Hand-over after the visit to the packing-machine maker

The customer builds packing machines and sells them through dealers. They want a collaborative palletizing cell: a six-axis arm that takes cartons from an infeed and stacks them on a pallet at its left or right. The dealers' buyers are small packing halls with no room for a fence. They plan 150 cells a year at a middle price.

**What it handles**
- Cartons of 400 x 330 x 315 mm, up to 20 kg, stacked four layers high.
- Two pallets of 1200 x 1000 x 150 mm, brought in by pallet truck. One is filled while the other is changed.
- At least six cartons a minute.
- The packing line hands cartons over with their underside about 680 mm above the floor.

**Where it stands**
- 3.3 x 3.3 m of concrete floor, pallets included. The floor may be drilled.
- Cardboard dust, indoor temperatures.
- One single-phase 230 V, 16 A outlet, 3 kW at most, and air at 6 bar.
- Under 600 kg in all without pallets. The dealer sets the arm's station down with a fork lift; tines are up to 125 x 45 mm.

**Safety**
- People walk past and change pallets while it runs. ISO 10218 and ISO/TS 15066 apply to the robot, EN 619 to the infeed.
- A held carton must not fall at an emergency stop, or when power or air fails.

**Dealers**
- Tool face to ISO 9409-1-50-4-M6, so that they can fit other grippers.
- A dealer's fitter must be able to change a failed joint on site.

**The shop**
They machine, laser-cut, bend and weld, and buy in castings and mouldings. Their deburring tumbler takes nothing longer than 300 mm. At this volume they won't pay for large dies.

The designer's answer:

**How far and how high the arm must reach**

With the conveyor on the centre line and a pallet on each side, the pallets start 467 mm from the arm's axis. A carton flush in the far corner has its centre 443 mm along and 1302 mm across, so 1375 mm away. After the wrist's offsets, the shoulder-to-wrist line spans 1226 mm horizontally.

The cups stand 465 mm above the floor on the first layer and 1410 mm on the fourth. The tool adds 425 mm, so the wrist works between 890 and 1835 mm. I put the shoulder at 1358 mm, near the middle. A lifting column would also do it, but it adds an axis, mass and a pinch point for height that four layers don't need.

To swing a carton in over a full fourth layer, the wrist rises another 350 mm. The span is then √(1226² + 826²) = 1478 mm. Links of 860 and 745 mm give 1605 mm.

**Torque, joint by joint**

I estimate 3 kg for the last joint and 6.5 kg for flange and gripper. Wrist 1 then holds (20 + 9.5) × 9.81 × 0.138 = 40 N·m. At the far corner I estimate 565 N·m at the shoulder and 285 at the elbow.

| | Base, shoulder | Elbow | Wrist |
|---|---|---|---|
| Strain wave reducer | size 40, 160:1 | size 32, 160:1 | size 20, 120:1 |
| Mean / peak limit, N·m | 586 / 841 | 281 / 484 | 64 / 113 |
| Motor, W | 1750 | 950 | 300 |
| Speed, °/s | 120 | 120 | 180 |

The circular spline is the output, so the true ratios are 161 and 121. At full speed the motors' power is worth 836, 454 and 96 N·m before losses. I expect cycle peaks of 760, 360 and 72. At full speed they would need 91, 79 and 75% efficiency, more than such reducers can be relied on to give, so the peaks must come at lower speeds.

One joint size throughout would save parts. But the large reducer weighs 5.1 kg against 0.81 kg, and three of them at the wrist would add about 160 N·m at the shoulder, which has 21 to spare.

**Joints that a dealer can change**

All six joints share one layout: reducer with crossed roller bearing, frameless motor, brake, encoders and drive board round a hollow centre. A spigot enters the next link's socket and a ring of radial screws holds it. A failed joint comes out whole; brake and encoders also come off from the cap end.

- **Housings** are sand-cast A356. At 150 to 450 of a size each year, a die wouldn't pay. Reducer and rear bearing seats are finished in the casting, so both stay on one axis.
- **Caps** are moulded PC-ABS with 1.5° of draft. These moulds are small.
- **Rotor shafts** are turned and ground 42CrMo4.
- **Links** are 6061 tubes, 127 and 95 mm across, with turned collars bonded and screwed in.
- **Dust** meets a narrowed joint gap, shaft seals, O-rings on the spigots and gaskets under the caps.

**A pedestal inside the cabinet**

Letting the cabinet carry the arm would save a column, but its 1.52 mm sheet would need a frame of its own. A 203 mm square column with 7.94 mm walls carries the arm instead. At 841 N·m it turns 841,000 × 928 / (210,000 × 39.5 × 10⁶) = 0.0001 rad, or under 0.2 mm at full reach. What the beams under it add has still to be worked out. The cabinet covers the control gear and bears none of the arm's load.

The base is welded from 114 mm sections, 870 mm wide. The station weighs about 375 kg, and its feet stand 378 mm off centre, so 375 × 9.81 × 0.378 = 1390 N·m resists tipping. A shoulder brake can put in 6 × 161 = 966 N·m. That leaves out the arm's sideways inertia, so two floor anchors, their pull yet to be calculated, back up the weight instead of ballast. Two fork pockets, 146 x 57 mm inside, cross it.

**Gripping from above**

Side jaws need room between cartons, and I stack with 3 mm gaps. Vacuum needs none. Two extruded bars carry 24 bellows cups of 45 mm, which cover 325 x 285 mm of the carton's top. At 0.5 bar they hold about 1.5 kN, over seven times the 196 N load. With an ejector to each bar, a failed one would leave the carton hanging 84 mm off the other bar's middle, and that bar's inner row would pull 98 + 196 × 84 / 72 = 327 N of the 375 it can hold. That leaves little for fast moves, so one ejector feeds both outer rows and the other both inner ones: 196 / 2 = 98 N a row if either fails. A web parts each bar into two chambers, and two 8 mm tubes link them from bar to bar.

Each ejector keeps its vacuum behind a non-return valve. The suction valves stay as they are when power goes, and blow-off needs power. A 10 L receiver gives the arm an estimated 8 s to set a carton down when the air supply fails.

**Stopping a carton without catching a finger**

A belt would resist being crossed sideways, and the carton must be pushed against a guide for a repeatable pick. Thirteen driven rollers at 101.6 mm pitch keep at least three under a carton. At 115 rpm they run at 0.3 m/s.

The pusher has a 25 mm bore and a regulator sealed at 2.5 bar: 0.25 × 491 = 123 N, below the 140 N that ISO/TS 15066 allows on a hand. A 20 kg carton needs about 80 N. Guide, pusher plate and the guard under the end stop pass the rollers at about 4 mm.

The pusher's yoke comes back to 2 mm from its cylinder, and without a lid that gap would be open from above. So a stainless lid is welded under the plate's lip and slides with it over the cylinder's hood, at under 4 mm. Beside the lid the plate comes back to 12 mm from the cylinder's guard, with 94 N. That can catch a finger: the lid must be widened over it unless the pressure, too, proves to be within ISO/TS 15066. A stop on one rail would leave the other side without, so each rail has an emergency stop beside the pick place.

Rails and guards are laser-cut and bent. The stainless side guide is brushed, edges and all, because it doesn't fit the tumbler. Rails, long guards, pusher plate and end stop don't either, so their edges must be broken by hand. Hatch and doors get their rims broken on the router, since people lift them off by hand.

**Power, signals and air through the arm**

A 48 V harness runs through the joints' hollow centres from board to board, plugged at both ends. A battery keeps the encoders alive when the motor bus is cut, and can free a brake while a button is held. Air and the vacuum switches' leads run outside in a 28 mm hose on four clamps and two ties, where it can be replaced.

**Order of assembly**

Joints are built aside. Base and pedestal are welded, the control gear goes on, and the cabinet is lowered over it. The arm follows from foot to gripper; the harness is threaded and plugged in before the caps close. The conveyor is levelled on site and the station set down and anchored.

**Check against the brief**

- **20 kg:** to be tested. Holding still at the far corner takes 285 N·m at the elbow against the 281 that its motor can give for good, so the brake must take longer waits; the estimated cycle mean is 220. The base bearing takes an estimated 775 of 849 N·m, and the shoulder's reducer 760 of 841. Both leave under a tenth, so they must be recalculated with weighed parts.
- **Four layers, both pallets:** met for reach, 1478 of 1605 mm.
- **Six a minute:** to be tested. The planned cycle to the third layer takes 8.4 s, or seven a minute. Gripping and letting go must fit in the other 1.6 s.
- **Infeed height:** met. Rollers are at 677 mm and the feet adjust.
- **Floor:** met, 2.97 x 2.93 m.
- **Mass:** 470 kg estimated; to be weighed.
- **Fork lift:** met for 125 x 45 mm tines.
- **Supply:** met. The cycle's 20 A at 48 V is under 1 kW. A 60 A limit would let the arm take 2.9 kW, and with conveyor and controls brief peaks would miss the 3 kW. So the controller limits the arm to 40 A. With the 400 W inverter and 120 W of controls, 40 × 48 + 400 + 120 = 2440 W leaves 560 W for losses, brakes and drive boards. The air side is built for 6 bar.
- **Dust:** to be tested. The joints are sealed, and a filter mat behind the cabinet's vent slots keeps out what they would let in. The cooling needs a check with it.
- **No fence, ISO and EN standards:** missed so far. At full reach 120°/s is 3.7 m/s, so contact limits may force a slower cycle near people: safety scanners must slow the arm when someone comes close, to a speed found by contact tests. Where they stand and how far they must see has still to be worked out, because loaded pallets block the view on both sides. The model that follows doesn't have them, and the cell can't be released without them.
- **Held carton:** provided for; leakage to be tested.
- **Tool face:** met. The 6 mm dowel is pressed in, so a gripper with a pin of its own needs it drawn first.
- **Joint change on site:** provided for; time to be tested.
- **Price:** not costed. The vacuum bars' section needs an extrusion die of its own, still to be quoted.

Two more risks remain. The joints have no hard stops, so the controller alone limits travel. Its limits are safety-rated and compare both encoders of each joint. The other risk is the brakes. With 6 N·m, like the shoulder's, the elbow's could pass 966 N·m, twice that reducer's repeated peak. So it has 3 N·m: 3 × 161 = 483 N·m, against an estimated 305 to hold over a full fourth layer. That leaves 178 N·m instead of 661 to stop a sinking carton, so emergency stops need testing at full load. The tests must show how far the carton drops, and whether the reducer stays under its 484. The elbow's 483 leaves nothing for the springs' tolerance, and the other brakes exceed their reducers' repeated peaks: 966 against 841, and at the wrist 1.2 × 121 = 145 against 113 N·m. Before release they need weaker springs, or a limit for rare stops from the reducers' maker.

design.py (build123d, millimetres) builds the pieces and their assembly, and ends with product, the parts list, where each made piece names the folder of its shop programs. Its other words: bodies: what moves as one, the first standing still; joins: how the copies of a body hold; joints: a tree, each at 0 in the pose drawn; loose: taken away before the rest moves; couples: gears, screws, belts and cables; cables: drawn only; order: each copy with the way it comes from, and how far; show: about six seconds of the product at work; yearly: how many are made in a year; spec: the ratings, loads, sizes and flows of such a product; drives: what moves each axis; tools: tool points with their payload. Part 1 of 6:

FILE: design.py
"""Collaborative palletizing cell: a six-axis 20 kg arm on its control cabinet, with vacuum gripper and roller conveyor."""

import math
from collections import defaultdict
from functools import cache
from types import SimpleNamespace as Sizes

from build123d import *


# ---------------------------------------------------------------- axes
MOUNT = 1110                      # the arm's foot above the floor
SHOULDER_HEIGHT, UPPER_ARM, FOREARM, FLANGE_DROP = 248, 860, 745, 130
SWING, LIFT, FOLD = 193, 78.5, -111   # J1 from +x, upper arm above level, forearm from the upper arm

# ---------------------------------------------------------------- joints
# z is the joint's axis, with the output at -z and the cap at +z; the branch points to +x and the bulge to -x.
# Brake, encoders, board and retainer come in two kits; only the elbow's brake differs, by weaker springs
BIG_KIT = Sizes(name="Large", tube=28.575, tube_wall=1.6, tube_fit=28, shaft_bore=31.75, hub_seat=38, brake=104, brake_h=30, brake_nm=6, brake_g=950,
                pcd=92, screw=4, brake_screw=30, top_screw=10, ring=58, low_spacer=20, high_spacer=20, board=124, board_bore=36, retainer=3.04,
                nose=35, nose_seal=45, encoder_hub=35, drum=48, leaf_r=33, leaf=1.5, core=4.2, pole_pitch=11, lead=5, window=20, plug_r=50, plug_h=13, dowel=5, dowel_l=20)
SMALL_KIT = Sizes(name="Small", tube=14.287, tube_wall=1.2, tube_fit=14, shaft_bore=15.875, hub_seat=22, brake=60, brake_h=16, brake_nm=1.2, brake_g=190,
                  pcd=52, screw=3, brake_screw=16, top_screw=8, ring=33, low_spacer=10, high_spacer=12, board=72, board_bore=18, retainer=2.28,
                  nose=20, nose_seal=28, encoder_hub=17, drum=26, leaf_r=18, leaf=1, core=2.1, pole_pitch=5, lead=3.5, window=11, plug_r=28, plug_h=10, dowel=3, dowel_l=12)
ELBOW_BRAKE_NM = 3   # the big kit's 6 would overload the elbow's reducer
PLUG_ANGLES = {"branch": -33, "branch link": -7, "output encoder": 20, "wrist": 40, "tube link": 82, "tube": 106, "motor": 143, "brake": 205, "motor encoder": 245}
PHASE_PLUG_R, PHASE_PITCH, PHASE_PLUG_H, THERMISTOR_PLUG = 51, 10, 23, (56.5, 191)   # the big motors' three-pole plug; radius and angle of their thermistor's
LINK_CABLE, LINK_PLUG_H = 3.6, 6                         # six cores of 0.25 mm2 in FEP
SEAM_SLANT, CAP_DRAFT, JOINT_GAP, CAST_R = 10, 1.5, 1.5, 2.4
GASKET_SHEET, GASKET, GAP_RING_T = 1.5, 1.2, 1   # rubber as cut and as squeezed; the ring in a joint's gap
BEARING_W, LIP, SPRING_GAP, WAVE_T, BOARD_T, READER_T, RING_H = 7, 2, 0.8, 0.5, 1.6, 2, 5
SLIP, GLUE, PRESS, BEARING_FIT = 0.1, 0.08, 0.03, 0.02   # on the diameter: play of a pilot, bond line, interference of a hub and of a bearing ring
HUB_PLAY, HUB_FLAT = 0.06, 1                             # play of a hub that slips on; depth of the two flats that drive the brake
PILOT_PLAY, DOWEL_PLAY = 0.03, 0.3                       # the housing's bored or honed seat centres front plate and reducer on the rotor's axis; one dowel only clocks them
DIAPHRAGM_RELIEF = 1                                     # in the front plate: only the flexspline's thick flange bears on it
TIE_ANGLE, TIE_PEG, TIE_BARB, TIE_LOBE, TIE_W = 260, 4, 4.7, 10, 2.5   # the tie that holds the harness at the output tube's mouth, and its lobe on the retainer
SET_SCREW, SET_SCREW_L, OUTPUT_SCREW_AT = 3, 6, 240      # of the encoders' rings
LEAF_T, LEAF_SWEEP, EYE_PLAY, DRUM_ROOM = 0.3, 65, 1.4, 3   # the output encoder's spring coupling, the play of its eyes, and of its case in the retainer
NOSE_SEAL_W, NOSE_POCKET, NOSE_L, TUBE_SEAT = 4, 4.5, 3.5, 1.5   # the second shaft seal, in the output flange
CLAMP_T, CLAMP_SCREW, CLAMP_SCREW_L, WAVE_SET = 1.21, 3, 6, 0.4  # the plate that holds the front bearing; how far the wave spring is squeezed
FIN_PITCH, FLUTE, FLUTE_DEPTH = 3, 3.175, 1               # degrees between the ribs down a joint's back; on the wrist's housings flutes part them
LOCK_SCREW, LOCK_SCREW_AT = 8, 12                        # the black set screw in each socket of the big housings
# The big boards' heat goes through a gap pad and a plate into a ledge of the housing
HEAT_PLATE, HEAT_PLATE_T = [(-5, 22), (-24, 41), (-100, 41), (-100, 7), (-36, 7), (-23, -1)], 7.94
TAIL_RELIEF_AT, TAIL_RELIEF_W, TAIL_RELIEF = 53, 20, 3.5   # a channel across the plate, 4 clear of the motor plug's solder tails
GAP_PAD, GAP_PAD_AT, GAP_PAD_SHEET, GAP_PAD_T = (24, 26), 31, 3, 2.4
LEDGE_AT, LEDGE_SEAT, LEDGE_T, LEDGE_SCREWS, LEDGE_THREAD = (-92, 24), 12, 12, 20, 9.5


def joint_size(**sizes):
    """A joint's sizes, with the levels that follow from them."""
    j = Sizes(**sizes)
    j.neck = j.barrel - 2                              # branch, and the band of the output flange
    j.gear_face = j.end + j.gear_ring + j.gear_sunk    # the flexspline's flange
    j.spline_face = j.gear_face - j.gear_h
    j.shoulder = j.gear_face + j.plate
    j.dowel_tip = j.gear_face - j.hat + 0.5
    j.dowel_hole = j.dowel_tip + j.kit.dowel_l + 1 - j.shoulder
    j.stack_low = j.shoulder + 4 + j.winding
    j.stack_top = j.stack_low + j.stack
    j.web = j.stack_top + j.winding + 4
    j.pad = j.web + BEARING_W + SPRING_GAP + j.web_lip  # the brake's seat
    j.sleeve = j.stator + 2 * j.wall + 2
    j.brake_top = j.pad + j.kit.brake_h
    j.board_z = j.brake_top + READER_T + j.kit.low_spacer
    j.reader_z = j.board_z + BOARD_T + j.kit.high_spacer
    j.retainer_z = j.reader_z + READER_T
    j.ledge = j.board_z - GAP_PAD_T - HEAT_PLATE_T
    j.tube_low = j.spline_face - j.flange_web + TUBE_SEAT
    j.tube_top = j.retainer_z + j.kit.retainer + 3
    return j


LARGE = joint_size(name="Large", kit=BIG_KIT, barrel=184, back=132, top=147, seam=82, step=-65, end=-120, band_end=-143, branch=132, wall=7,
                   cap_wall=3, cap_round=12, cap_screw=4, cap_len=16, fins=9, fin=2.2, spigot=166, spigot_h=22, radial=6, radial_len=20, radials=16, radial_at=9.5, cord=2,
                   # inside
                   gear_size=40, ratio=160, gear=170, gear_ring=33, gear_sunk=1, gear_h=51, gear_pcd=158, spline=144, spline_pcd=122, cup=100, hat=5,
                   gear_screw=6, gear_screws=12, gear_len=50, spline_screws=16, spline_len=30, gear_g=5100, plate=8, flange_web=20,
                   stator=115, stator_bore=72, stack=50, winding=9, magnet_seat=57, motor_g=2200, watts=1750, web_lip=4.2, branch_bore=161, bore_start=23, cap_blend=1,
                   journal=50, bearing=65, bearing_name="6810", snap_ring=(49, 2.3, 1.5), waves=7, cam_seat=46, bundle=12, rated=586, peak=841, speed=120)
MEDIUM = joint_size(name="Medium", kit=BIG_KIT, barrel=160, back=116, top=130, seam=72, step=-58, end=-105, band_end=-123, branch=112, wall=6,
                    cap_wall=3, cap_round=10, cap_screw=4, cap_len=16, fins=0, spigot=144, spigot_h=20, radial=5, radial_len=16, radials=16, radial_at=8.5, cord=2,
                    # inside
                    gear_size=32, ratio=160, gear=142, gear_ring=28, gear_sunk=1, gear_h=43, gear_pcd=132, spline=122, spline_pcd=100, cup=80, hat=4,
                    gear_screw=5, gear_screws=12, gear_len=45, spline_screws=16, spline_len=25, gear_g=3000, plate=7, flange_web=17,
                    stator=94, stator_bore=60, stack=36, winding=8, magnet_seat=47, motor_g=1150, watts=950, web_lip=4.2, branch_bore=134, bore_start=40, cap_blend=1,
                    journal=40, bearing=52, bearing_name="6808", snap_ring=(39, 2.3, 1.5), waves=6, cam_seat=38, bundle=7.6, rated=281, peak=484, speed=120)
SMALL = joint_size(name="Small", kit=SMALL_KIT, barrel=98, back=67, top=83, seam=43, step=-46, end=-54, band_end=-74, branch=64, wall=4.5,
                   cap_wall=2.5, cap_round=5, cap_screw=3, cap_len=12, fins=9, fin=1.4, spigot=86, spigot_h=13, radial=4, radial_len=10, radials=12, radial_at=6, cord=1.5,
                   # inside
                   gear_size=20, ratio=120, gear=90, gear_ring=19, gear_sunk=0, gear_h=29, gear_pcd=84, spline=70, spline_pcd=62, cup=50, hat=3,
                   gear_screw=3, gear_screws=12, gear_len=30, spline_screws=16, spline_len=20, gear_g=810, plate=5, flange_web=13,
                   stator=68, stator_bore=42, stack=15, winding=5, magnet_seat=32, motor_g=270, watts=300, web_lip=2.2, branch_bore=76, bore_start=24.5, cap_blend=0.7,
                   journal=25, bearing=37, bearing_name="6805", snap_ring=(24.5, 1.5, 1.2), waves=4, cam_seat=22, bundle=7.6, rated=64, peak=113, speed=180)
ARM_OFFSET = LARGE.branch - LARGE.band_end             # J1 to the upper arm's plane
ELBOW_OFFSET = MEDIUM.branch - MEDIUM.band_end         # from there back to the forearm's plane
WRIST_OFFSET = SMALL.branch - SMALL.band_end           # J4 to J5, and J5 to J6

# ---------------------------------------------------------------- foot, tubes, tool flange
FOOT_SIDE, FOOT_T, FOOT_CORNER, FOOT_BOLTS, FOOT_BORE = 183, 28, 19, 144, 150
FOOT_H = SHOULDER_HEIGHT + LARGE.band_end
FOOT_DOWELS, FOOT_DOWEL, FOOT_DOWEL_HOLE = [(0, 83), (0, -83)], 8, 12
FOOT_SLOT = 1                                          # the second dowel stands in a slot, this much longer than wide, and only clocks the foot
UPPER_TUBE, UPPER_WALL, FORE_TUBE, FORE_WALL = 127, 4, 95.25, 3.5
UPPER_SEAT, FORE_SEAT, SEAT_L, TUBE_GLUE = 120, 89, 52, 0.2          # the tubes' ends are honed out for the collars' plugs; bond line on the diameter
SHOULDER_COLLAR = Sizes(joint=LARGE, tube=UPPER_TUBE, seat=UPPER_SEAT, cone=12, plug=50)
UPPER_COLLAR = Sizes(joint=MEDIUM, tube=UPPER_TUBE, seat=UPPER_SEAT, cone=10, plug=50)
ELBOW_COLLAR = Sizes(joint=MEDIUM, tube=FORE_TUBE, seat=FORE_SEAT, cone=35, plug=50)
WRIST_COLLAR = Sizes(joint=SMALL, tube=FORE_TUBE, seat=FORE_SEAT, cone=6, plug=50)
UPPER_START, FORE_START = LARGE.branch + SHOULDER_COLLAR.cone, ELBOW_COLLAR.cone - MEDIUM.end
UPPER_LENGTH = UPPER_ARM - UPPER_START - MEDIUM.branch - UPPER_COLLAR.cone
FORE_LENGTH = FOREARM - FORE_START - SMALL.branch - WRIST_COLLAR.cone
TUBE_SCREW, TUBE_SCREWS, TUBE_SCREW_AT, PLUG_WALL = 4, 4, 36, 7
# Tool face to ISO 9409-1-50-4-M6
ISO_FACE, ISO_PCD, ISO_PILOT, ISO_DOWEL, ISO_THREAD, ISO_PLAY = 63, 50, 31.5, 6, 11, 0.04
TOOL_H, TOOL_BARREL, TOOL_SOCKET_AT = FLANGE_DROP + SMALL.band_end, 41, 26

# ---------------------------------------------------------------- gripper and hose
STEM_L, STEM_D, STEM_BORE, STEM_FLANGE, KEY_HOLE = 170, 35, 20, 11, 8
GRIP_PLATE, GRIP_PLATE_T, GRIP_SCREWS, GRIP_WINDOW = (150, 240), 9.53, 120, (90, 56)
BAR_L, BAR_W, BAR_H, BAR_PITCH, BAR_WALL, BAR_PORTS, BAR_CAP_T = 340, 135, 55, 168, 1.6, (122, 42), 9.53
ROOF_RIB, CUP_RIB, PORT_THREAD, BAR_THREAD = (34, 14), (14, 7), 12, 8
CUP_PITCH, CUP_COUNT, CUP_D, CUP_H = (56, 72), (6, 2), 45, 60
EJECTOR_AT, VACUUM_SWITCH_AT, BLOW_PORT, Y_FITTING_AT, Y_FITTING_L, Y_PORTS = -140, -100, 60, (58, 0, -38), 34, 10
CHECK_VALVE_H, CHECK_VALVE_THREAD = 16, (5, 4)          # on each ejector's blow-off port; size and length of its thread
G18, G14 = (9.73, 0.907, 7), (13.16, 1.337, 10)        # pipe threads G1/8 and G1/4: diameter, pitch, length
PORT_Y, LINK_AT, LINK_H, LINK_TUBE = 8, 110, 20, 8       # a port's distance from the bar's web; the tubes that link the two bars' chambers
ROOF_PORTS, PORT_DEPTH = [(EJECTOR_AT, -PORT_Y, G14, 11.8), (VACUUM_SWITCH_AT, -PORT_Y, G18, 8.8), (LINK_AT, -PORT_Y, G18, 8.8), (LINK_AT, PORT_Y, G18, 8.8)], 24   # place, thread and tap drill
TOOL_LENGTH = STEM_L + GRIP_PLATE_T + BAR_H + CUP_H
HOSE, BAND_W, HOLDER_D, HOLDER_W, HOLDER_LATCH, UPPER_STAND, FORE_STAND = 28, 20, 62, 34, 8, 122, 94
UPPER_CLAMPS, FORE_CLAMPS, TIES = (157, 725), (158, 545), (38, 72)

# ---------------------------------------------------------------- floor base, pedestal, cabinet
BASE_FRONT, BASE_REAR, BASE_W, BASE_LIFT, BEAM, BEAM_WALL, DECK_T = -750, 760, 870, 25, 114.3, 4.76, 4.76
DECK = BASE_LIFT + BEAM + DECK_T
SIDE_BEAM_L, INNER_BEAM_L, INNER_BEAM_AT = BASE_REAR - BASE_FRONT - 2 * BEAM, BASE_W - 2 * BEAM, 100
BASE_FOOT_AT, PALLET_SENSOR_AT = 580, 425              # along a side beam; the sensor faces the pallet's rear foot
POCKET, POCKET_WALL, POCKET_XS = (152.4, 63.5), 3.2, (-260, 310)   # two fork pockets across the base, either side of its centre of gravity
POCKET_L, POCKET_PLAY = BASE_W + 10, 1                 # they stand proud for a fillet weld; their play in the side beams' windows
PALLET_STOP, PALLET_STOPS, STOP_RAMP = (78, 31.75, 50.8), (-68, 470), 30   # at the pallet's middle and rear foot
ANCHOR, ANCHOR_T, ANCHOR_R, ANCHOR_HOLE, ANCHOR_SLOT, SOLE = (80, 60, 110), 6.35, 7, 52, 14, 3   # brackets for M12 floor anchors, and the feet's rubber soles
PLUG_GRIP = 0.08                                       # a plug's ribs are sold 1.5 oversize and drawn bent to this
LOCATOR, LOCATOR_L, LOCATOR_TIP, LOCATOR_SCREW_AT, SPARE_HOLE_AT = 101.6, 420, 695, 405, 300
COLUMN, COLUMN_WALL, COLUMN_PLATE_T, COLUMN_FOOT, COLUMN_HEAD, COLUMN_BORE = 203.2, 7.94, 19.05, 320, 240, 100
COLUMN_LOW, COLUMN_TOP, COLUMN_CABLE_Z = DECK + COLUMN_PLATE_T, MOUNT - COLUMN_PLATE_T, 1000
SKIN, SKIN_R, CORNER_R, CABINET_W = 1.52, 3, 8, 570
CABINET_FRONT, CABINET_REAR, CABINET_TOP, CABINET_CHAMFER = -215, 730, 1115, 40
SLOPE_TOP, SLOPE_LOW, ROOF_SEAM, RETURN_W, FLOOR_FLANGE = 490, 750, 455, 26, 34
CABINET_SCREWS = (-185, 300, 620)
HATCH_W, HATCH_LOW, HATCH_TOP, PANEL_GAP, PANEL_T = 470, 250, 990, 2.5, 1.9
EDGE_BREAK = 0.3                                       # round both faces of hatch and doors, which are lifted off by hand
HATCH_GRIP, HATCH_GRIP_CUT, HATCH_GRIP_Z = (150, 45), (138, 35), 743
DOOR = [(166, HATCH_LOW), (700, HATCH_LOW), (700, 742), (480, 1075), (166, 1075)]
DOOR_SCREWS = [(180, 290, 180), (180, 665, 180), (180, 1040, 180), (460, 1061, 90), (686, 700, 0), (686, 290, 0), (433, 264, 270)]   # x, z, the way the tab points
TAB, TAB_T, TAB_HOLE = (34, 24), 4.76, 8
FRAME_IN, FRAME_OUT, SEAL_IN, SEAL_W, SEAL_SHEET, SEAL = 22, 15, 3, 16, 3, 2   # the frame behind each opening and the foam on it, as sold and as squeezed
HOOK, HOOK_LEG, HOOK_PLAY, HATCH_HOOKS, DOOR_HOOKS, DOOR_GRIP_AT = (12, 16), 14, 1.2, (-150, 150), (260, 600), (560, 560)
ROOF_GASKET_SHEET = 5
LAMP_AT, HOSE_OUTLET, CONDUIT_OUTLET, CONDUIT_INLET = (425, 230), (10, 160), (-35, 197), (-400, 36)
PANEL_THREAD, GLAND_THREAD, SENSOR_THREAD = (22, 1.5), (40, 1.5), (18, 1)
# Operator side and control gear
SCREEN, SCREEN_CUT, SCREEN_SCREWS, SCREEN_AT, BUTTONS_AT = (290, 210), (250, 176), (272, 194), 160, 340
BUTTONS = {"Release button": -200, "Start button": -120, "Stop button": -50, "Reset button": 20, "Emergency stop": 130}
FAN, FAN_CUT, FAN_SCREWS, FAN_AT = 150, 118, 134, (120, 330)
REAR_FITTINGS = {"Main switch": (-170, 660), "Mains gland": (-200, 210), "Air inlet": (-130, 210)}
REGULATOR, SHUT_OFF, REGULATOR_AT, REGULATOR_SCREWS = 60, 50, (-50, 380), 40
RECEIVER_D, RECEIVER_L, RECEIVER_X, RECEIVER_AXIS, RECEIVER_FEET, RECEIVER_FOOT_T = 200, 380, 470, 125, (230, 200), 4
VENTS, VENT, VENT_PITCH, VENT_AT = 14, (240, 6), 14, (90, 600)
VENT_FILTER = (264, 212, 8)
GEAR_PLATE, GEAR_PLATE_T, GEAR_PLATE_Z, GEAR_PLATE_SCREWS, STANDOFF = (480, 700), 6.35, 600, (140, 660), 8
DECK_HOLE, DECK_HOLE_D, COLUMN_HOLE_D = (300, 0), 60, 32
HATCH_EARTH, DOOR_EARTH, CONSOLE_EARTH, COLUMN_EARTH, LUG_T, LUG_L = (120, 330), (440, 360), (-200, 290), (50, 205), 0.8, 19
RAIL_Z, DIN_RAIL_L = -145, 420                         # on the gear plate; the rail is EN 60715 35 x 7.5
GEAR_UNITS = {"Robot controller": (-50, 215, 300, 170, 130), "Arm supply": (-60, 10, 280, 170, 65), "Inverter": (175, 10, 70, 130, 130),
              "Dump resistor": (175, 215, 50, 160, 30), "Battery unit": (-160, -270, 140, 110, 110), "Valve block": (130, -270, 70, 90, 50),
              "Pusher regulator": (30, -270, 40, 60, 50)}   # across, up, width, height, depth
RAIL_UNITS = [("Breaker", -172, 36, 75), ("Control supply", -120, 55, 110), ("Safety relay", -75, 22.5, 110), ("Contactor", -35, 45, 85), ("Contactor", 15, 45, 85),
              ("Contactor", 65, 45, 85), ("Battery relay", 96, 15.5, 75), ("Terminal block", 150, 90, 45)]   # across, width, depth

# ---------------------------------------------------------------- conveyor
RAIL_START, RAIL_END, RAIL_LOW, RAIL_H, RAIL_W, RAIL_LIP, RAIL_T, RAIL_R, RAIL_SPAN = -2130, -795, 585, 105, 44, 21, 3.42, 3.5, 684
RAIL_TOP, RAIL_MID = RAIL_LOW + RAIL_H, (RAIL_SPAN + RAIL_W) / 2
ROLLER_D, ROLLER_Z, ROLLER_FIRST, ROLLER_PITCH, ROLLERS, ROLLER_BODY, ROLLER_CAP, AXLE_D = 50, 652, -2080, 101.6, 13, (-328, 286), 7, 15
ROLLER_XS = [ROLLER_FIRST + k * ROLLER_PITCH for k in range(ROLLERS)]
TEETH, SPROCKET_TIP, SPROCKET_ROOT, SPROCKET_W, CHAIN_W, CHAIN_ROWS = 14, 62, 48.5, 7, 13, (306, 326)   # chain 08B
DRIVEN, MOTOR_FOOT_H, MOTOR_FOOT_T, MOTOR_FEET, MOTOR_FEET_Y = 6, 85, 14, (150, 70), 232   # the motor's chain runs round this roller and the next
STANDS, LEG, LEG_WALL, LEG_LOW, LEG_TOP, LEG_BOLTS = (-1983, -950), (76.2, 50.8), 2.5, 140, 480, (355, 398)
POST, POST_WALL, POST_LOW, HEAD_PLATE, HEAD_T, HEAD_SCREWS, SOLE_T = (69.85, 44.45), 3.2, 320, (150, 54), 4.76, 120, 9.53
CROSS, CROSS_WALL, CROSS_ZS, TIE_PLATE, TIE_T, TIE_BOLTS = 50.8, 2.5, (168, 305), (140, 50), 9.53, 108
NUT_BAR, NUT_BAR_T, SLEEVE, SLEEVE_WALL, SLEEVE_HOLE = (25, 70), 9.53, 15.875, 3.4, 16
CROSS_L, TIE_L = 2 * RAIL_MID - LEG[1], STANDS[1] - STANDS[0] - CROSS - 2 * TIE_T
POST_HOLE, FOOT_NUT_Z, FOOT_HEXAGON = 484, 66, 12
CRADLE_X, CRADLE_W, CRADLE_LOW, CRADLE_SPAN, CRADLE_SCREWS, CRADLE_RETURN = -1430, 270, 322, 676, 200, 28
WINDOW, WINDOW_Z, COVER, COVER_SCREWS = (150, 156), 480, (180, 184), (164, 150)   # on the chain's side
STATION, STATION_AT, STATION_SCREWS, STATION_EAR = (68, 68, 53), (-915, 352), 92, 3   # the emergency stops' boxes, one on each rail beside the pick place
VENT_HOLE = 8                                          # in hollow sections that are welded shut
SHELF, SHELF_WALL, SHELF_Z, SHELF_PITCH, SHELF_TIE_Y, MOTOR_PLATE, MOTOR_PLATE_Y, MOTOR_PLATE_T = 38.1, 2.5, 356, 210, -190, (240, 170), 250, 9.53
MOTOR_SEAT = SHELF_Z + SHELF / 2 + MOTOR_PLATE_T
MOTOR_FACE, MOTOR_SHAFT = MOTOR_FEET_Y + 45, 18
MOTOR_X, MOTOR_Z = ROLLER_XS[DRIVEN] + ROLLER_PITCH / 2, MOTOR_SEAT + MOTOR_FOOT_H
GUIDE_T, GUIDE_LOW, GUIDE_H, GUIDE_Y, GUIDE_XS, FLARE, GUIDE_LIP = 3.04, 681, 118, -235, (-2110, -930), (105, 22), 25
GUIDE_POSTS, GUIDE_POST, GUIDE_POST_ZS, GUIDE_BOLTS, ROD, ROD_Z, ROD_L = (-1840, -1175), (50.8, 31.75), (572, 788), (598.5, 676.5), 12, 762, 230
STOP_X, STOP_T, STOP_H, STOP_FLANGE, STOP_LIP, STOP_SCREW_X = -832, 3.04, 140, 37, 19, -808
NIP, NIP_GUARD_LOW, NIP_GUARD_YS = 4, 640, (-338, 284)   # a gap that takes no finger, to EN 619; the guard under the end stop
EYE_X, EYE_Y, EYE_Z, EYE_TAB = ROLLER_XS[-1] - ROLLER_PITCH / 2, -40, ROLLER_Z - ROLLER_D / 2 - NIP, 40   # the carton sensor looks up between the last two rollers
PUSHER_XS, PUSHER_Y, PUSHER_X, PUSHER_Z, PUSHER_SCREWS, CYLINDER_SCREWS, YOKE_T = (-1400, STOP_X - NIP), 216, -1090, 730, (90, 40), 104, 10
PUSHER_BAR = 2.5                                       # 123 N on the 25 bore: under the 140 N that ISO/TS 15066 allows on a hand
PUSHER_HOLE = 5                                        # wide, so that the countersink leaves a third of the sheet
STROKE, CYLINDER = 125, (130, 162.5, 70)               # longer than its hood, to reach a carton that runs lengthwise
CYLINDER_THREAD = 10                                   # depth of the two M5 in its underside
HOOD, HOOD_FLANGE, HOOD_SCREWS = (136, 120, 98), 32, 172   # so high that the pusher's lid passes it without room for a finger
GUARD_IN, GUARD_LEG, GUARD_FLAP, GUARD_END, GUARD_SCREWS = 288, 12, 58, -840, (-2060, -1600)
TRAY_XS, TRAY_LOW, TRAY_LEG, TRAY_SCREWS, TRAY_SCREW_Z, HUB_D = (-2126, -816), 610, 18, (-1980, -1620, -1240, -950), 599, 38
CLIP_ROOM = 6                                          # in the tray's window, on the rail's side, for the clip of the 08B chain's connecting link
DRIVE_GUARD_W, DRIVE_GUARD_T, DRIVE_GUARD_YS, DRIVE_GUARD_SCREWS = 196, 3.04, (MOTOR_FACE + 2, 335), (120, 312)
# A rider pushes the slack run of the motor's chain in: by 15 for a new chain of 52 links, and by 45 when that has grown 15 longer
TENSIONER_D, TENSIONER_L, TENSIONER_UP, TENSIONER_IN, TENSIONER_SLOT = 36, 33, 75, 15, (5, 45)
BUSH_D, BUSH_FOOT = 16, (24, 14)                       # the rider's steel bush, and its foot on the slot

# ---------------------------------------------------------------- what the cell works on
PALLET, PALLET_AT, CARTON, CARTON_GAP, STACK_AT = (1200, 1000, 150), (-43, 967), (330, 400, 315), 3, (-345, 757)
CARTON_WALL, PAYLOAD = 4, 20

# ---------------------------------------------------------------- fasteners: pitch, clearance hole, head of a cap screw
PITCH = {2.5: 0.45, 3: 0.5, 4: 0.7, 5: 0.8, 6: 1, 8: 1.25, 10: 1.5, 12: 1.75, 16: 2}
CLEAR = {3: 3.4, 4: 4.5, 5: 5.5, 6: 6.6, 8: 9, 10: 11, 12: 13.5, 16: 17.5}
HEAD = {3: 5.5, 4: 7, 5: 8.5, 6: 10, 8: 13, 10: 16, 12: 18}
NUT, WELD_NUT, LOCKING_NUT = {12: (18, 10.8), 16: (24, 14.8)}, {8: (14, 6.5), 10: (17, 8)}, {6: (10, 5.2, 7), 8: (13, 6.8, 9.2)}   # across flats, heights
WASHER = (8.4, 16, 1.6)
SINK, SUNK = 2.24, 0.5            # countersunk head over the thread's diameter; its depth under a round face
UP, DOWN = (Align.CENTER, Align.CENTER, Align.MIN), (Align.CENTER, Align.CENTER, Align.MAX)
FLIP, ALONG_X, ALONG_Y = Rot(180, 0, 0), Rot(0, 90, 0), Rot(-90, 0, 0)


# ================================================================ sketches and features that many pieces share
def tan(degrees):
    return math.tan(math.radians(degrees))


def polar(r, degrees):
    return r * math.cos(math.radians(degrees)), r * math.sin(math.radians(degrees))


def circle_of(diameter, count, z=0.0, start=0.0):
    """Places on a bolt circle."""
    return [Pos(*polar(diameter / 2, start + 360 * k / count), z) for k in range(count)]


def corners_of(dx, dy, z=0.0):
    return [Pos(sx * dx / 2, sy * dy / 2, z) for sx in (-1, 1) for sy in (-1, 1)]


def round_about(diameter, count, z):
    """Places round a cylinder, looking outward, half a pitch off the x axis."""
    return [Rot(0, 0, 360 * (k + 0.5) / count) * Pos(diameter / 2, 0, z) * ALONG_X for k in range(count)]


def cornered(points):
    """Each corner (x, y, size) as (start, middle or None, end): rounded if size > 0, chamfered if size < 0."""
    out = []
    for k, point in enumerate(points):
        here, size = Vector(point[:2]), point[2] if len(point) > 2 else 0
        back, on = ((Vector(p[:2]) - here).normalized() for p in (points[k - 1], points[(k + 1) % len(points)]))
        half = math.radians(back.get_angle(on)) / 2
        reach = size / math.tan(half) if size > 0 else -size
        middle = here + (back + on).normalized() * (size / math.sin(half) - size) if size > 0 else None
        out.append((here + back * reach, middle, here + on * reach))
    return out


def outline(points, plane=Plane.XY):
    """The face inside a list of corners."""
    corners, edges = cornered(points), []
    for (start, middle, end), (following, _, _) in zip(corners, corners[1:] + corners[:1]):
        if (end - start).length > 1e-6:
            edges.append(Edge.make_line(start, end) if middle is None else Edge.make_three_point_arc(start, middle, end))
        if (following - end).length > 1e-6:
            edges.append(Edge.make_line(end, following))
    face = Face(Wire(edges))
    return plane * (face if face.normal_at().Z > 0 else -face)


def turned(profile, mode=Mode.ADD):
    """Revolves corners (radius, z) about the z axis."""
    revolve(outline(profile, Plane.XZ), Axis.Z, mode=mode)


def ring(bore, outside, low, high, chamfer=0.0):
    return [(bore / 2, low, -chamfer), (outside / 2, low, -chamfer), (outside / 2, high, -chamfer), (bore / 2, high, -chamfer)]


def shifted(points, by):
    """An open line moved to its left."""
    ways = [(Vector(b) - Vector(a)).normalized() for a, b in zip(points, points[1:])]
    lefts = [Vector(-w.Y, w.X) for w in ways]
    return [tuple(Vector(p) + (a + b) * (by / (1 + a.dot(b))))[:2] for p, a, b in zip(points, lefts[:1] + lefts, lefts + lefts[-1:])]


def folded(points, thickness, radius, plane=Plane.XY):
    """The section of a bent sheet whose metal lies left of the line."""
    inner = shifted(points, thickness)
    lefts = [(Vector(b) - Vector(a)).cross(Vector(c) - Vector(b)).Z > 0 for a, b, c in zip(points, points[1:], points[2:])]
    one = [points[0], *[(*p, radius + thickness * left) for p, left in zip(points[1:-1], lefts)], points[-1]]
    other = [inner[0], *[(*p, radius + thickness * (not left)) for p, left in zip(inner[1:-1], lefts)], inner[-1]]
    return outline(one + other[::-1], plane)


def drilled(places, diameter, depth):
    """Holes that go in along each place's -z."""
    with Locations(*[p * Pos(0, 0, 1) for p in places]):
        Cylinder(diameter / 2, depth + 1, align=DOWN, mode=Mode.SUBTRACT)


def pointed(places, diameter, depth):
    """Blind holes that end in the drill's point."""
    drilled(places, diameter, depth)
    with Locations(*[p * Pos(0, 0, -depth) for p in places]):
        Cone(0, diameter / 2, 0.3 * diameter, align=DOWN, mode=Mode.SUBTRACT)


def tapped(places, size, depth):
    """Blind threads, with the tap drill three pitches deeper."""
    drilled(places, size, depth)
    pointed(places, size - PITCH[size], depth + 3 * PITCH[size])


def countersunk(places, size, depth):
    """Holes for ISO 10642 screws in a round wall."""
    drilled(places, CLEAR[size], depth)
    mouth = SINK * size / 2 + SUNK + 1
    with Locations(*[p * Pos(0, 0, 1) for p in places]):
        Cone(1, mouth, mouth - 1, align=DOWN, mode=Mode.SUBTRACT)


def box_tube(width, height, wall, length):
    """A length of hollow section along z, from z = 0."""
    with BuildSketch() as section:
        RectangleRounded(width, height, 2 * wall)
        RectangleRounded(width - 2 * wall, height - 2 * wall, wall, mode=Mode.SUBTRACT)
    extrude(section.sketch, length)


def plate(width, height, thickness, corner):
    with BuildSketch() as blank:
        RectangleRounded(width, height, corner)
    extrude(blank.sketch, thickness)


# ================================================================ joint housings and caps
def bulge_circles(j):
    """The round corner of the bulge (x, y, radius), and the radius of its back."""
    corner, back_r, y = 0.25 * j.barrel, 1.0 * j.barrel, 0.2 * j.barrel
    return back_r - j.back - math.sqrt((back_r - corner) ** 2 - y * y), y, corner, back_r


def bulge_outline(j, inset=0.0, z=0.0, stretch=0.0):
    """The barrel's circle drawn out to a rounded back."""
    cx, cy, corner, back_r = bulge_circles(j)
    r, centre, back_centre = j.barrel / 2, Vector(cx - stretch, cy), Vector(back_r - j.back - stretch, 0)
    side = math.degrees(math.atan2(centre.Y, centre.X) - math.acos((r - corner) / centre.length))
    rear = math.degrees(math.atan2(cy, centre.X - back_centre.X))
    upper = [Vector(polar(r - inset, side)), *(centre + Vector(polar(corner - inset, a)) for a in (side, (side + rear) / 2, rear))]
    lower = [Vector(p.X, -p.Y) for p in upper]
    edges = [Edge.make_three_point_arc(lower[0], (r - inset, 0), upper[0]), Edge.make_line(*upper[:2]), Edge.make_three_point_arc(*upper[1:]),
             Edge.make_three_point_arc(upper[3], (inset - j.back - stretch, 0), lower[3]), Edge.make_three_point_arc(*lower[:0:-1]), Edge.make_line(*lower[1::-1])]
    return Pos(0, 0, z) * Face(Wire(edges))


def seam_z(j, x):
    return j.seam + x * tan(SEAM_SLANT)


def seam_plane(j, lift=0.0):
    return Plane((0, 0, j.seam + lift), x_dir=(1, 0, tan(SEAM_SLANT)), z_dir=(-tan(SEAM_SLANT), 0, 1))


def cap_screw_places(j):
    """(x, y, the way out through the wall) for the cap's four screws."""
    cx, cy, corner, _ = bulge_circles(j)
    inset = 2 * j.cap_screw - 0.5
    front, rear = Vector(polar(j.barrel / 2 - inset, 55)), Vector(cx, cy) + Vector(polar(corner - inset, 125))
    return [(p.X, side * p.Y, side * way) for p, way in ((front, 55), (rear, 125)) for side in (1, -1)]


def socket_frame(j):
    """The mouth of the branch, looking out of it."""
    return Pos(j.branch, 0, 0) * ALONG_X


def radial_places(j, diameter=None):
    """The ring of screws round a socket whose mouth is at z = 0."""
    return round_about(diameter or j.neck, j.radials, -j.radial_at)


def socket_profile(j, stock=0.0):
    r, depth = j.spigot / 2 - stock, j.spigot_h + 0.5 - stock
    return [(0, -depth), (r, -depth), (r, -0.8), (r + 0.8, 0), (r + 0.8, stock + 0.01), (0, stock + 0.01)]


def motor_bore_profile(j, stock=0.0):
    """Seats of reducer, stator and rear bearing, from the output end."""
    gear, stator, seat = j.gear / 2 - stock, (j.stator + GLUE) / 2 - stock, j.bearing / 2 - stock
    relief, lip, floor = stator - 1.5, j.bearing / 2 - 2 - stock, j.web + BEARING_W + SPRING_GAP - stock
    return [(0, j.end - stock), (gear + 0.5, j.end - stock), (gear, j.end - stock + 0.5), (gear, j.shoulder - stock, stock), (stator, j.shoulder - stock, -0.5),
            (stator, j.stack_top - stock), (relief, j.stack_top - stock), (relief, j.web - stock, stock), (seat, j.web - stock, -0.5), (seat, floor),
            (lip, floor), (lip, j.pad + stock + 1), (0, j.pad + stock + 1)]


@cache
def housing_skin(name, more=0.0):
    """Barrel, bulge and branch as one solid, with `more` on each of the three ends."""
    j = JOINT_SIZES[name]
    r = j.barrel / 2
    with BuildPart() as skin:
        extrude(bulge_outline(j, z=j.end - more), j.top - j.end + 2 * more)
        turned([(r, j.end - more - 1), (j.barrel, j.end - more - 1), (j.barrel, j.step + r * tan(12) - 4), (r, j.step - 4)], Mode.SUBTRACT)
        with Locations(ALONG_X):
            Cylinder(j.neck / 2, j.branch + more, align=UP)
        with Locations(seam_plane(j, more).location):
            Box(2 * j.barrel, 2 * j.barrel, j.top, align=UP, mode=Mode.SUBTRACT)
    return skin.part


def housing_room(j, driven=True, stock=0.0):
    """What the core leaves hollow: the room under the cap, the pocket round the motor sleeve and the branch."""
    floor = max(j.shoulder + 3 * j.gear_screw + 3, j.step + 2 * j.wall) if driven else j.step + 2 * j.wall
    sleeve_top = j.pad - 2.5
    with BuildPart() as room:
        extrude(bulge_outline(j, j.wall, floor), j.top + 20 - floor)
        fillet(room.edges().group_by(Axis.Z)[0], CAST_R)
        with Locations(Pos(j.bore_start, 0, 0) * ALONG_X):
            Cylinder(j.branch_bore / 2, j.branch - j.bore_start + 4 * stock, align=UP)
        with Locations((0, 0, floor)):
            Cylinder(j.barrel / 2 - 1, j.barrel, align=DOWN, mode=Mode.SUBTRACT)
        for x, y, way in cap_screw_places(j):   # bosses for the cap's screws
            with BuildSketch(Plane.XY.offset(seam_z(j, x) - j.cap_len - 2)), Locations(Pos(x, y) * Rot(0, 0, way) * Pos(j.cap_screw, 0)):
                SlotCenterToCenter(2 * j.cap_screw, 3 * j.cap_screw - 1)
            extrude(amount=j.top, mode=Mode.SUBTRACT)
        if driven:
            turned([(0, floor - 1), (j.sleeve / 2 + CAST_R, floor - 1), (j.sleeve / 2 + CAST_R, floor), (j.sleeve / 2, floor, CAST_R), (j.sleeve / 2, sleeve_top, CAST_R), (j.kit.brake / 2 + 1, sleeve_top),
                    (j.kit.brake / 2 + 1, j.pad + stock), (0, j.pad + stock)], Mode.SUBTRACT)
            if j is SMALL:   # no room for sand beside the sleeve
                with Locations((0, 0, floor)):
                    Box(j.barrel / 2, j.barrel, sleeve_top - 2 - floor, align=UP, mode=Mode.SUBTRACT)
            else:   # the heat plate's ledge, with a raised seat
                with Locations((LEDGE_AT[0] + LEDGE_SEAT / 2 + 2, LEDGE_AT[1], j.ledge - 2.5)):
                    Box(j.back / 2, LEDGE_SCREWS + LEDGE_SEAT + 4, LEDGE_T, align=(Align.MAX, Align.CENTER, Align.MAX), mode=Mode.SUBTRACT)
                with BuildSketch(Plane.XY.offset(j.ledge + stock)), Locations(LEDGE_AT):
                    SlotCenterToCenter(LEDGE_SCREWS, LEDGE_SEAT, rotation=90)
                extrude(amount=-LEDGE_T / 2, mode=Mode.SUBTRACT)
            with Locations((6 - min(j.kit.brake + 4, j.stator) / 2, 0, j.stack_top + 0.5)):   # window for the motor's leads
                Box(j.barrel / 4.5, j.kit.window, j.pad + 5 - j.stack_top, align=(Align.MAX, Align.CENTER, Align.MIN))
        else:
            with Locations((0, 0, j.end - 4 * stock)):
                Cylinder(j.branch_bore / 2, floor + 1 - j.end + 4 * stock, align=UP)
    return room.part


def cap_screw_holes(j):
    return [Pos(x, y, seam_z(j, x)) for x, y, _ in cap_screw_places(j)]


def elbow_mouth():
    """The elbow housing's barrel end, looking out of it."""
    return Pos(0, 0, MEDIUM.end) * FLIP


def ledge_screw_places(z):
    return [Pos(LEDGE_AT[0], LEDGE_AT[1] + side * LEDGE_SCREWS / 2, z) for side in (-1, 1)]


def lock_screw_places(j, diameter, driven=True):
    """On the cap's side of the branch; the elbow has another in its barrel."""
    mouths = [socket_frame(j) * Rot(0, 0, 180)] + ([] if driven else [elbow_mouth()])
    return [mouth * Pos(diameter / 2, 0, -LOCK_SCREW_AT) * ALONG_X for mouth in mouths]


def flute_axes(j):
    """(x, y) of the flutes between the ribs that run on from the cap down a housing's back."""
    back_r = bulge_circles(j)[3]
    spots = [polar(back_r + FLUTE / 2 - FLUTE_DEPTH, 180 + FIN_PITCH * (k - j.fins / 2)) for k in range(j.fins + 1)]
    return [(x + back_r - j.back, y) for x, y in spots]


@cache
def make_housing(name, driven=True):
    """Sand casting. The elbow's has no motor sleeve, and a second socket in its barrel for the forearm."""
    j = JOINT_SIZES[name]
    with BuildPart() as housing:
        add(housing_skin(name))
        add(housing_room(j, driven), mode=Mode.SUBTRACT)
        mouths = [(socket_frame(j), j.neck)] + ([] if driven else [(elbow_mouth(), j.barrel)])
        for mouth, outside in mouths:
            revolve(mouth * outline(socket_profile(j), Plane.XZ), Axis(mouth), mode=Mode.SUBTRACT)
            countersunk([mouth * p for p in radial_places(j, outside)], j.radial, (outside - j.spigot) / 2 + 1)
        if driven:
            turned(motor_bore_profile(j), Mode.SUBTRACT)
            tapped(gear_screw_places(j, j.shoulder), j.gear_screw, gear_thread(j))
            drilled(gear_dowel_places(j, j.shoulder), j.kit.dowel, j.dowel_hole)
            pointed(gear_dowel_places(j, j.shoulder), j.kit.dowel - 0.2, j.dowel_hole + 0.5)
            tapped(circle_of(j.kit.pcd, 3, j.pad), j.kit.screw, brake_thread(j.kit))
        if j is not SMALL:
            drilled(lock_screw_places(j, j.barrel, driven), LOCK_SCREW, (j.barrel - j.spigot) / 2 + 1)
            if driven:
                tapped(ledge_screw_places(j.ledge), 4, LEDGE_THREAD)
        else:
            with Locations(*[(x, y, j.end) for x, y in flute_axes(j)]):
                Cylinder(FLUTE / 2, j.seam - j.end, align=UP, mode=Mode.SUBTRACT)
        tapped(cap_screw_holes(j), j.cap_screw, cap_thread(j))
    return housing.part


def gear_dowel_places(j, z):
    return [p * FLIP for p in circle_of(j.gear_pcd, 1, z, 90)]


def gear_thread(j):
    return j.gear_len - j.gear_ring - j.plate + 2 * PITCH[j.gear_screw]


def brake_thread(kit):
    return kit.brake_screw - brake_screw_seat(kit) + 1.6 * PITCH[kit.screw]


def cap_thread(j):
    return j.cap_len - j.cap_wall


def cap_seat_z(j, x):
    return seam_z(j, x) + GASKET + j.cap_wall + 0.5


def cap_body(j, inset):
    """The cap's outside, or with an inset the room in it. Both run on below the seam."""
    low = seam_z(j, -j.back) - 2 - inset
    with BuildPart() as body:
        extrude(bulge_outline(j, inset - inset * tan(CAP_DRAFT), low), j.top - inset - low, taper=CAP_DRAFT)
        fillet(body.edges().group_by(Axis.Z)[-1], j.cap_round - inset)
        for x, y, way in cap_screw_places(j):   # a flute for each screw
            floor, width = low - 1 if inset else cap_seat_z(j, x), HEAD[j.cap_screw] + 1 + 2 * inset
            sections = []
            for z in (floor, j.top + 1):
                with BuildSketch(Plane.XY.offset(z), mode=Mode.PRIVATE) as flute, Locations(Pos(x, y) * Rot(0, 0, way) * Pos(10, 0)):
                    SlotCenterToCenter(20, width + 2 * (z - cap_seat_z(j, x)) * tan(1))
                sections.append(flute.sketch.face())
            loft(sections, ruled=True, mode=Mode.SUBTRACT)
            if inset:   # its back blends into wall and roof; a larger radius would sink the outside
                fillet(body.edges(Select.NEW).filter_by_position(Axis.Z, low + 1, j.top), j.cap_blend)
        if not inset:
            _, _, _, back_r = bulge_circles(j)
            for k in range(j.fins):   # ribs down the back
                x, y = polar(back_r - 0.6, 180 + FIN_PITCH * (k - (j.fins - 1) / 2))
                foot, height = Vector(x + back_r - j.back, y, low), j.top - j.cap_round - low
                with Locations(Plane(foot, z_dir=Vector(-x, -y).normalized() * tan(CAP_DRAFT) + Vector(0, 0, 1)).location):
                    Cone(j.fin, j.fin - 0.4, height, align=UP)
            drilled([Pos(x, y, cap_seat_z(j, x)) for x, y, _ in cap_screw_places(j)], CLEAR[j.cap_screw], j.top)
    return body.part


@cache
def make_cap(name):
    j = JOINT_SIZES[name]
    with BuildPart() as cap:
        add(cap_body(j, 0))
        add(cap_body(j, j.cap_wall), mode=Mode.SUBTRACT)
        split(bisect_by=seam_plane(j, GASKET))
    return cap.part


@cache
def make_cap_gasket(name):
    """Lies in the slanting seam; drawn as cut, and the cap squeezes it by a fifth"""
    j = JOINT_SIZES[name]
    longer = 1 / math.cos(math.radians(SEAM_SLANT))
    shift, stretch = (longer - 1) * j.barrel / 2, (longer - 1) * (j.back + j.barrel / 2)
    with BuildPart() as gasket:
        with BuildSketch():
            with Locations((shift, 0)):
                add(bulge_outline(j, 0.3, stretch=stretch))
                add(bulge_outline(j, j.wall + 0.5, stretch=stretch), mode=Mode.SUBTRACT)
            with Locations(*[(x * longer, y) for x, y, _ in cap_screw_places(j)]):
                Circle(j.cap_screw + 1.2)
                Circle(CLEAR[j.cap_screw] / 2 + 0.2, mode=Mode.SUBTRACT)
        extrude(amount=GASKET_SHEET)
    return gasket.part


JOINT_SIZES = {j.name: j for j in (LARGE, MEDIUM, SMALL)}
KITS = {kit.name: kit for kit in (BIG_KIT, SMALL_KIT)}


# ================================================================ turned and cut pieces inside a joint
def groove(j):
    """The O-ring's groove in a spigot: its middle below the shoulder, width and root diameter."""
    width = {1.5: 2, 2: 2.5}[j.cord]
    return j.spigot_h - 1.5 - width / 2, width, j.spigot - 1.6 * j.cord


def spigot_profile(j, shoulder):
    """From the spigot's tip up to its shoulder."""
    r, (at, width, root) = (j.spigot - SLIP) / 2, groove(j)
    low, high = shoulder - at - width / 2, shoulder - at + width / 2
    return [(r, shoulder - j.spigot_h, -0.6), (r, low), (root / 2, low), (root / 2, high), (r, high), (r, shoulder)]


def spigot_threads(j, shoulder):
    return round_about(j.spigot - SLIP, j.radials, shoulder - j.radial_at)


def radial_thread(j):
    return max(j.radial_len + SUNK - (j.neck - j.spigot) / 2, (j.spigot - j.spline) / 2) + 2 * PITCH[j.radial]


def output_flange_profile(j):
    face, skirt, pilot = j.end - JOINT_GAP, j.gear / 2 + 0.5, (j.spline + PILOT_PLAY) / 2
    back, tube, bore = j.spline_face - j.flange_web, j.kit.tube_fit / 2, j.kit.tube / 2 - j.kit.tube_wall
    seal, floor = j.kit.nose_seal / 2, j.spline_face - NOSE_POCKET
    return [*spigot_profile(j, j.band_end), (j.neck / 2, j.band_end, -0.4), (j.neck / 2, face, -0.4), (skirt, face), (skirt, j.spline_face + 3),
            (pilot, j.spline_face + 3, -0.5), (pilot, j.spline_face), (seal, j.spline_face, -0.5), (seal, floor), (tube, floor, -0.5), (tube, j.tube_low),
            (bore, j.tube_low), (bore, back, -0.8), (j.spline / 2, back), (j.spline / 2, j.band_end - j.spigot_h, -0.5)]


def spline_screw_places(j):
    return [p * FLIP for p in circle_of(j.spline_pcd, j.spline_screws, j.spline_face - j.flange_web)]


@cache
def make_output_flange(name):
    """Screwed to the circular spline; its band shows, and its spigot carries the next link."""
    j = JOINT_SIZES[name]
    with BuildPart() as flange:
        turned(output_flange_profile(j))
        drilled(spline_screw_places(j), CLEAR[j.gear_screw], j.flange_web)
        tapped(spigot_threads(j, j.band_end), j.radial, radial_thread(j))
    return flange.part


def output_ring_z(j):
    return j.reader_z - RING_H - 1


def output_tube_profile(j):
    """Turned at one end to press into the output flange, and at the other for the encoder's hub to slide on."""
    rim, seat, journal = j.kit.tube / 2, (j.kit.tube_fit + PRESS) / 2, (j.kit.tube_fit - HUB_PLAY) / 2
    bore, seat_top, journal_low = rim - j.kit.tube_wall, j.spline_face - NOSE_POCKET + 1, output_ring_z(j) - 2
    return [(bore, j.tube_low), (seat, j.tube_low, -0.3), (seat, seat_top), (rim, seat_top + 0.5), (rim, journal_low - 0.5), (journal, journal_low), (journal, j.tube_top, -0.3), (bore, j.tube_top)]


@cache
def make_output_tube(name):
    """Brings the output's angle back to its encoder, and keeps the harness off the rotor."""
    with BuildPart() as tube:
        turned(output_tube_profile(JOINT_SIZES[name]))
    return tube.part


def cam_zs(j):
    """Where the wave generator lies."""
    return j.spline_face + 2, j.gear_face - j.gear_ring + 1


def shaft_steps(j):
    """(diameter, from, to, ground) along the rotor shaft, from the output end."""
    abutment, cam = j.journal + 3.5, cam_zs(j)
    levels = [j.spline_face - NOSE_L, cam[0], cam[1], j.shoulder, j.shoulder + 2, j.stack_top + 1, j.stack_top + 4, j.web, j.pad + 1, j.brake_top + 1, j.brake_top + 1 + RING_H]
    seats = [(j.kit.nose, True), (j.cam_seat + PRESS, True), (j.journal + BEARING_FIT / 2, True), (abutment, False), (j.magnet_seat - GLUE, False), (j.magnet_seat + 3, False),
             (abutment, False), (j.journal + BEARING_FIT / 2, True), (j.kit.hub_seat - HUB_PLAY, False), (j.kit.hub_seat - 2.5 - HUB_PLAY, False)]
    return [(d, low, high, ground) for (d, ground), low, high in zip(seats, levels, levels[1:])]


def snap_groove(j):
    """Root diameter, from and to: the snap ring in it holds the front bearing against the shaft's shoulder."""
    root, _, thickness = j.snap_ring
    return root, j.shoulder - BEARING_W - thickness - 0.1, j.shoulder - BEARING_W


def hub_flats(kit):
    """Across the flats in the brake's hub."""
    return kit.hub_seat - 2 * HUB_FLAT

def shaft_profile(j, grinding=0.0):
    steps, points = [(d + 2 * grinding * ground, low, high, 0.3 + grinding * ground) for d, low, high, ground in shaft_steps(j)], []
    for k, (d, low, high, edge) in enumerate(steps):
        before, after = steps[k - 1][0] if k else 0, steps[k + 1][0] if k + 1 < len(steps) else 0
        points += [(d / 2, low, -edge * (d > before + 2)), (d / 2, high, -edge * (d > after + 2))]
    return points + [(j.kit.shaft_bore / 2, steps[-1][2]), (j.kit.shaft_bore / 2, steps[0][1])]


@cache
def make_rotor_shaft(name):
    j = JOINT_SIZES[name]
    root, low, high = snap_groove(j)
    with BuildPart() as shaft:
        turned(shaft_profile(j))
        turned(ring(root, j.bearing, low, high), Mode.SUBTRACT)
        with Locations((0, 0, j.pad + 1)), GridLocations(hub_flats(j.kit) - HUB_PLAY + 2 * HUB_FLAT, 0, 2, 1):
            Box(2 * HUB_FLAT, j.kit.hub_seat, j.kit.brake_h + 1, align=UP, mode=Mode.SUBTRACT)
    return shaft.part


def relief_span(j):
    """Diameters of the front plate's relief: from its hub to just inside the flexspline's flange."""
    return min(j.cup - 2, j.bearing + 14), j.spline + 2


def front_plate_profile(j, stock=0.0):
    seat, lip, hub, rim = j.bearing / 2, j.bearing / 2 - 2, relief_span(j)[0] / 2, (j.gear - PILOT_PLAY) / 2 + stock
    floor = j.shoulder - BEARING_W
    low = floor - LIP - BEARING_W
    return [(hub, low, -0.5), (hub, j.gear_face), (rim, j.gear_face, -0.4), (rim, j.shoulder, -0.5), (seat, j.shoulder, -0.5),
            (seat, floor), (lip, floor), (lip, floor - LIP), (seat, floor - LIP), (seat, low, -0.5)]


def gear_screw_places(j, z):
    return [p * FLIP for p in circle_of(j.gear_pcd, j.gear_screws, z, 180 / j.gear_screws)]


def clamp_screw_places(j, z):
    return circle_of(j.bearing + 7, 4, z, 45)


CLAMP_THREAD = CLAMP_SCREW_L - CLAMP_T + 1.6 * PITCH[CLAMP_SCREW]


@cache
def make_front_plate(name):
    """Between motor and reducer: carries the front bearing and the shaft seal."""
    j = JOINT_SIZES[name]
    with BuildPart() as front:
        turned(front_plate_profile(j))
        turned(ring(*relief_span(j), j.gear_face, j.gear_face + DIAPHRAGM_RELIEF), Mode.SUBTRACT)
        drilled(gear_screw_places(j, j.gear_face), CLEAR[j.gear_screw], j.plate)
        drilled(gear_dowel_places(j, j.gear_face), j.kit.dowel + DOWEL_PLAY, j.plate)
        tapped(clamp_screw_places(j, j.shoulder), CLAMP_SCREW, CLAMP_THREAD)
    return front.part


@cache
def make_bearing_clamp(name):
    """Holds the front bearing's outer ring on its lip, so that this bearing takes the wave generator's thrust both ways."""
    j = JOINT_SIZES[name]
    with BuildPart() as clamp:
        turned(ring(j.bearing - 4, j.bearing + 14, 0, CLAMP_T))
        drilled(clamp_screw_places(j, CLAMP_T), CLEAR[CLAMP_SCREW], CLAMP_T)
    return clamp.part


@cache
def make_heat_plate():
    """From under the board's bridge to the housing's ledge."""
    with BuildPart() as heat:
        extrude(outline([(*p, 2) for p in HEAT_PLATE]), HEAT_PLATE_T)
        with Locations(Rot(0, 0, PLUG_ANGLES["motor"]) * Pos(TAIL_RELIEF_AT, 0, HEAT_PLATE_T)):
            Box(TAIL_RELIEF_W, BIG_KIT.board, TAIL_RELIEF, align=DOWN, mode=Mode.SUBTRACT)
        drilled(ledge_screw_places(HEAT_PLATE_T), CLEAR[4], HEAT_PLATE_T)
    return heat.part


def spacer_places(kit, z=0.0):
    return circle_of(kit.pcd, 3, z, 60)


def three_arms(kit, hub, bore, thickness):
    """A hub with an arm to each spacer."""
    with BuildSketch() as star:
        Circle(hub / 2)
        with PolarLocations(kit.pcd / 4, 3, 60):
            SlotCenterToCenter(kit.pcd / 2, 3 * kit.screw)
        Circle(bore / 2, mode=Mode.SUBTRACT)
        with Locations(*spacer_places(kit)):
            Circle(CLEAR[kit.screw] / 2, mode=Mode.SUBTRACT)
    extrude(star.sketch, thickness)


def tie_peg_place(kit, z=0.0):
    return Rot(0, 0, TIE_ANGLE) * Pos(kit.ring / 2 + TIE_PEG, 0, z)


@cache
def make_retainer(name):
    """Clamps the eyes of the output encoder's coupling on the spacers, clear of its case, and carries the harness's tie."""
    kit = KITS[name]
    with BuildPart() as retainer:
        with Locations(tie_peg_place(kit)):
            Cylinder(TIE_LOBE / 2, kit.retainer, align=UP)
        three_arms(kit, kit.ring + 4, kit.drum + DRUM_ROOM, kit.retainer)
        drilled([tie_peg_place(kit, kit.retainer)], TIE_PEG, kit.retainer)
    return retainer.part


@cache
def make_harness_tie(name):
    """Keeps the harness's twist off the plugs, and its cores off the tube's rim. It is pulled tight, and drawn as a circle round the cores"""
    j = JOINT_SIZES[name]
    seat, strap = j.retainer_z + j.kit.retainer, j.tube_top + 0.7
    with BuildPart() as tie:
        with Locations(tie_peg_place(j.kit, seat)):
            Cylinder(TIE_PEG - 1, strap + TIE_W - seat, align=UP)
            Cylinder((TIE_PEG - SLIP) / 2, j.kit.retainer, align=DOWN)
        with Locations(tie_peg_place(j.kit, j.retainer_z)):   # the split arrowhead
            Cone(TIE_BARB / 4, TIE_BARB / 2, TIE_PEG - 0.5, align=DOWN)
            Box(2 * TIE_PEG, 1.4, 2 * (j.kit.retainer + 3), mode=Mode.SUBTRACT)
        with BuildSketch(Plane.XY.offset(strap)):
            Circle(j.bundle / 2 + 1)
            Rectangle(j.kit.ring / 2 + TIE_PEG, TIE_PEG, TIE_ANGLE, align=(Align.MIN, Align.CENTER))
            Circle(j.bundle / 2, mode=Mode.SUBTRACT)
        extrude(amount=TIE_W)
    return tie.part


@cache
def make_drive_board(name):
    kit = KITS[name]
    with BuildPart() as board:
        with BuildSketch():
            Circle(kit.board / 2)
            Circle(kit.board_bore / 2, mode=Mode.SUBTRACT)
            with Locations(*spacer_places(kit)):
                Circle((kit.screw + 0.3) / 2, mode=Mode.SUBTRACT)
        extrude(amount=BOARD_T)
    return board.part


# ================================================================ bought parts of a joint
def raceway(j):
    """Middle and half diagonal of the crossed rollers."""
    return j.gear_face - (j.hat + j.gear_ring) / 2, j.gear_ring / 9


@cache
def make_flexspline(name):
    j = JOINT_SIZES[name]
    cup, wall, rim = j.cup / 2, j.cup / 100, (j.gear - PILOT_PLAY) / 2
    with BuildPart() as spline:
        turned([(cup, j.gear_face), (rim, j.gear_face), (rim, j.gear_face - j.hat), (j.spline / 2 + 0.5, j.gear_face - j.hat), (j.spline / 2 + 0.5, j.gear_face - 1),
                (cup + wall, j.gear_face - 1), (cup + wall, j.spline_face + 2), (cup, j.spline_face + 2)])
        drilled(gear_screw_places(j, j.gear_face - j.hat), CLEAR[j.gear_screw], j.hat)
        drilled(gear_dowel_places(j, j.gear_face - j.hat), j.kit.dowel + DOWEL_PLAY, j.hat)
    return spline.part


@cache
def make_output_bearing(name):
    """The outer ring with its row of crossed rollers."""
    j = JOINT_SIZES[name]
    (middle, roller), bore, rim = raceway(j), j.spline / 2 + 0.05, (j.gear - PILOT_PLAY) / 2
    with BuildPart() as bearing:
        turned([(bore, j.gear_face - j.hat), (rim, j.gear_face - j.hat), (rim, j.gear_face - j.gear_ring, -0.3), (bore, j.gear_face - j.gear_ring),
                (bore, middle - roller), (bore - roller, middle), (bore, middle + roller)])
        drilled(gear_screw_places(j, j.gear_face - j.gear_ring), CLEAR[j.gear_screw], j.gear_ring)
    return bearing.part


def spline_thread(j):
    return j.spline_len - j.flange_web + 1.5


@cache
def make_circular_spline(name):
    """With the crossed roller bearing's inner ring."""
    j = JOINT_SIZES[name]
    (middle, roller), rim, teeth, top = raceway(j), j.spline / 2, 0.51 * j.cup + 0.1, j.gear_face - j.hat - 1
    with BuildPart() as spline:
        turned([(teeth, j.spline_face), (rim, j.spline_face, -0.3), (rim, middle - roller), (rim - roller, middle), (rim, middle + roller), (rim, top),
                (teeth + 1.5, top), (teeth + 1.5, cam_zs(j)[1]), (teeth, cam_zs(j)[1])])
        drilled([p * FLIP for p in circle_of(j.spline_pcd, j.spline_screws, j.spline_face)], j.gear_screw, spline_thread(j))
    return spline.part


@cache
def make_wave_generator(name):
    j = JOINT_SIZES[name]
    (low, high), rim = cam_zs(j), j.cup / 2 - 0.05
    with BuildPart() as generator:
        turned(ring(j.cam_seat, 2 * rim, low, high, 0.3))
        for z in (low, high):   # the gap of its flexible ball bearing
            turned(ring(0.8 * j.cup, 0.92 * j.cup, z - 1.5, z + 1.5), Mode.SUBTRACT)
    return generator.part


@cache
def make_stator(name):
    """The stack with twelve coils."""
    j = JOINT_SIZES[name]
    inner, outer = j.stator_bore / 2 + 1.5, j.stator / 2 - 3.5
    with BuildPart() as stator:
        turned(ring(j.stator_bore, j.stator, j.stack_low, j.stack_top))
        with Locations((0, 0, j.stack_low - j.winding)), PolarLocations((inner + outer) / 2, 12):
            Box(outer - inner, 0.48 * inner, j.stack + 2 * j.winding, align=UP)
    return stator.part


@cache
def make_magnet_ring(name):
    j = JOINT_SIZES[name]
    with BuildPart() as rotor:
        turned(ring(j.magnet_seat, j.stator_bore - 1.2, j.stack_low - 1, j.stack_top + 1, 0.3))
    return rotor.part


@cache
def make_bearing_ring(name, outer):
    """The outer ring with balls and shields; the shields stand in a recess at each end of the inner ring."""
    j = JOINT_SIZES[name]
    land = (j.journal + 0.32 * (j.bearing - j.journal)) / 2

    def track(play):
        r, z = land + play, 0.5 - play
        return [(r - 0.5, 0), (r - 0.5, z), (r, z), (r, BEARING_W - z), (r - 0.5, BEARING_W - z), (r - 0.5, BEARING_W)]
    with BuildPart() as race:
        turned([*track(0.04), (j.bearing / 2, BEARING_W, -0.3), (j.bearing / 2, 0, -0.3)] if outer else [*track(0), (j.journal / 2, BEARING_W), (j.journal / 2, 0)])
    return race.part
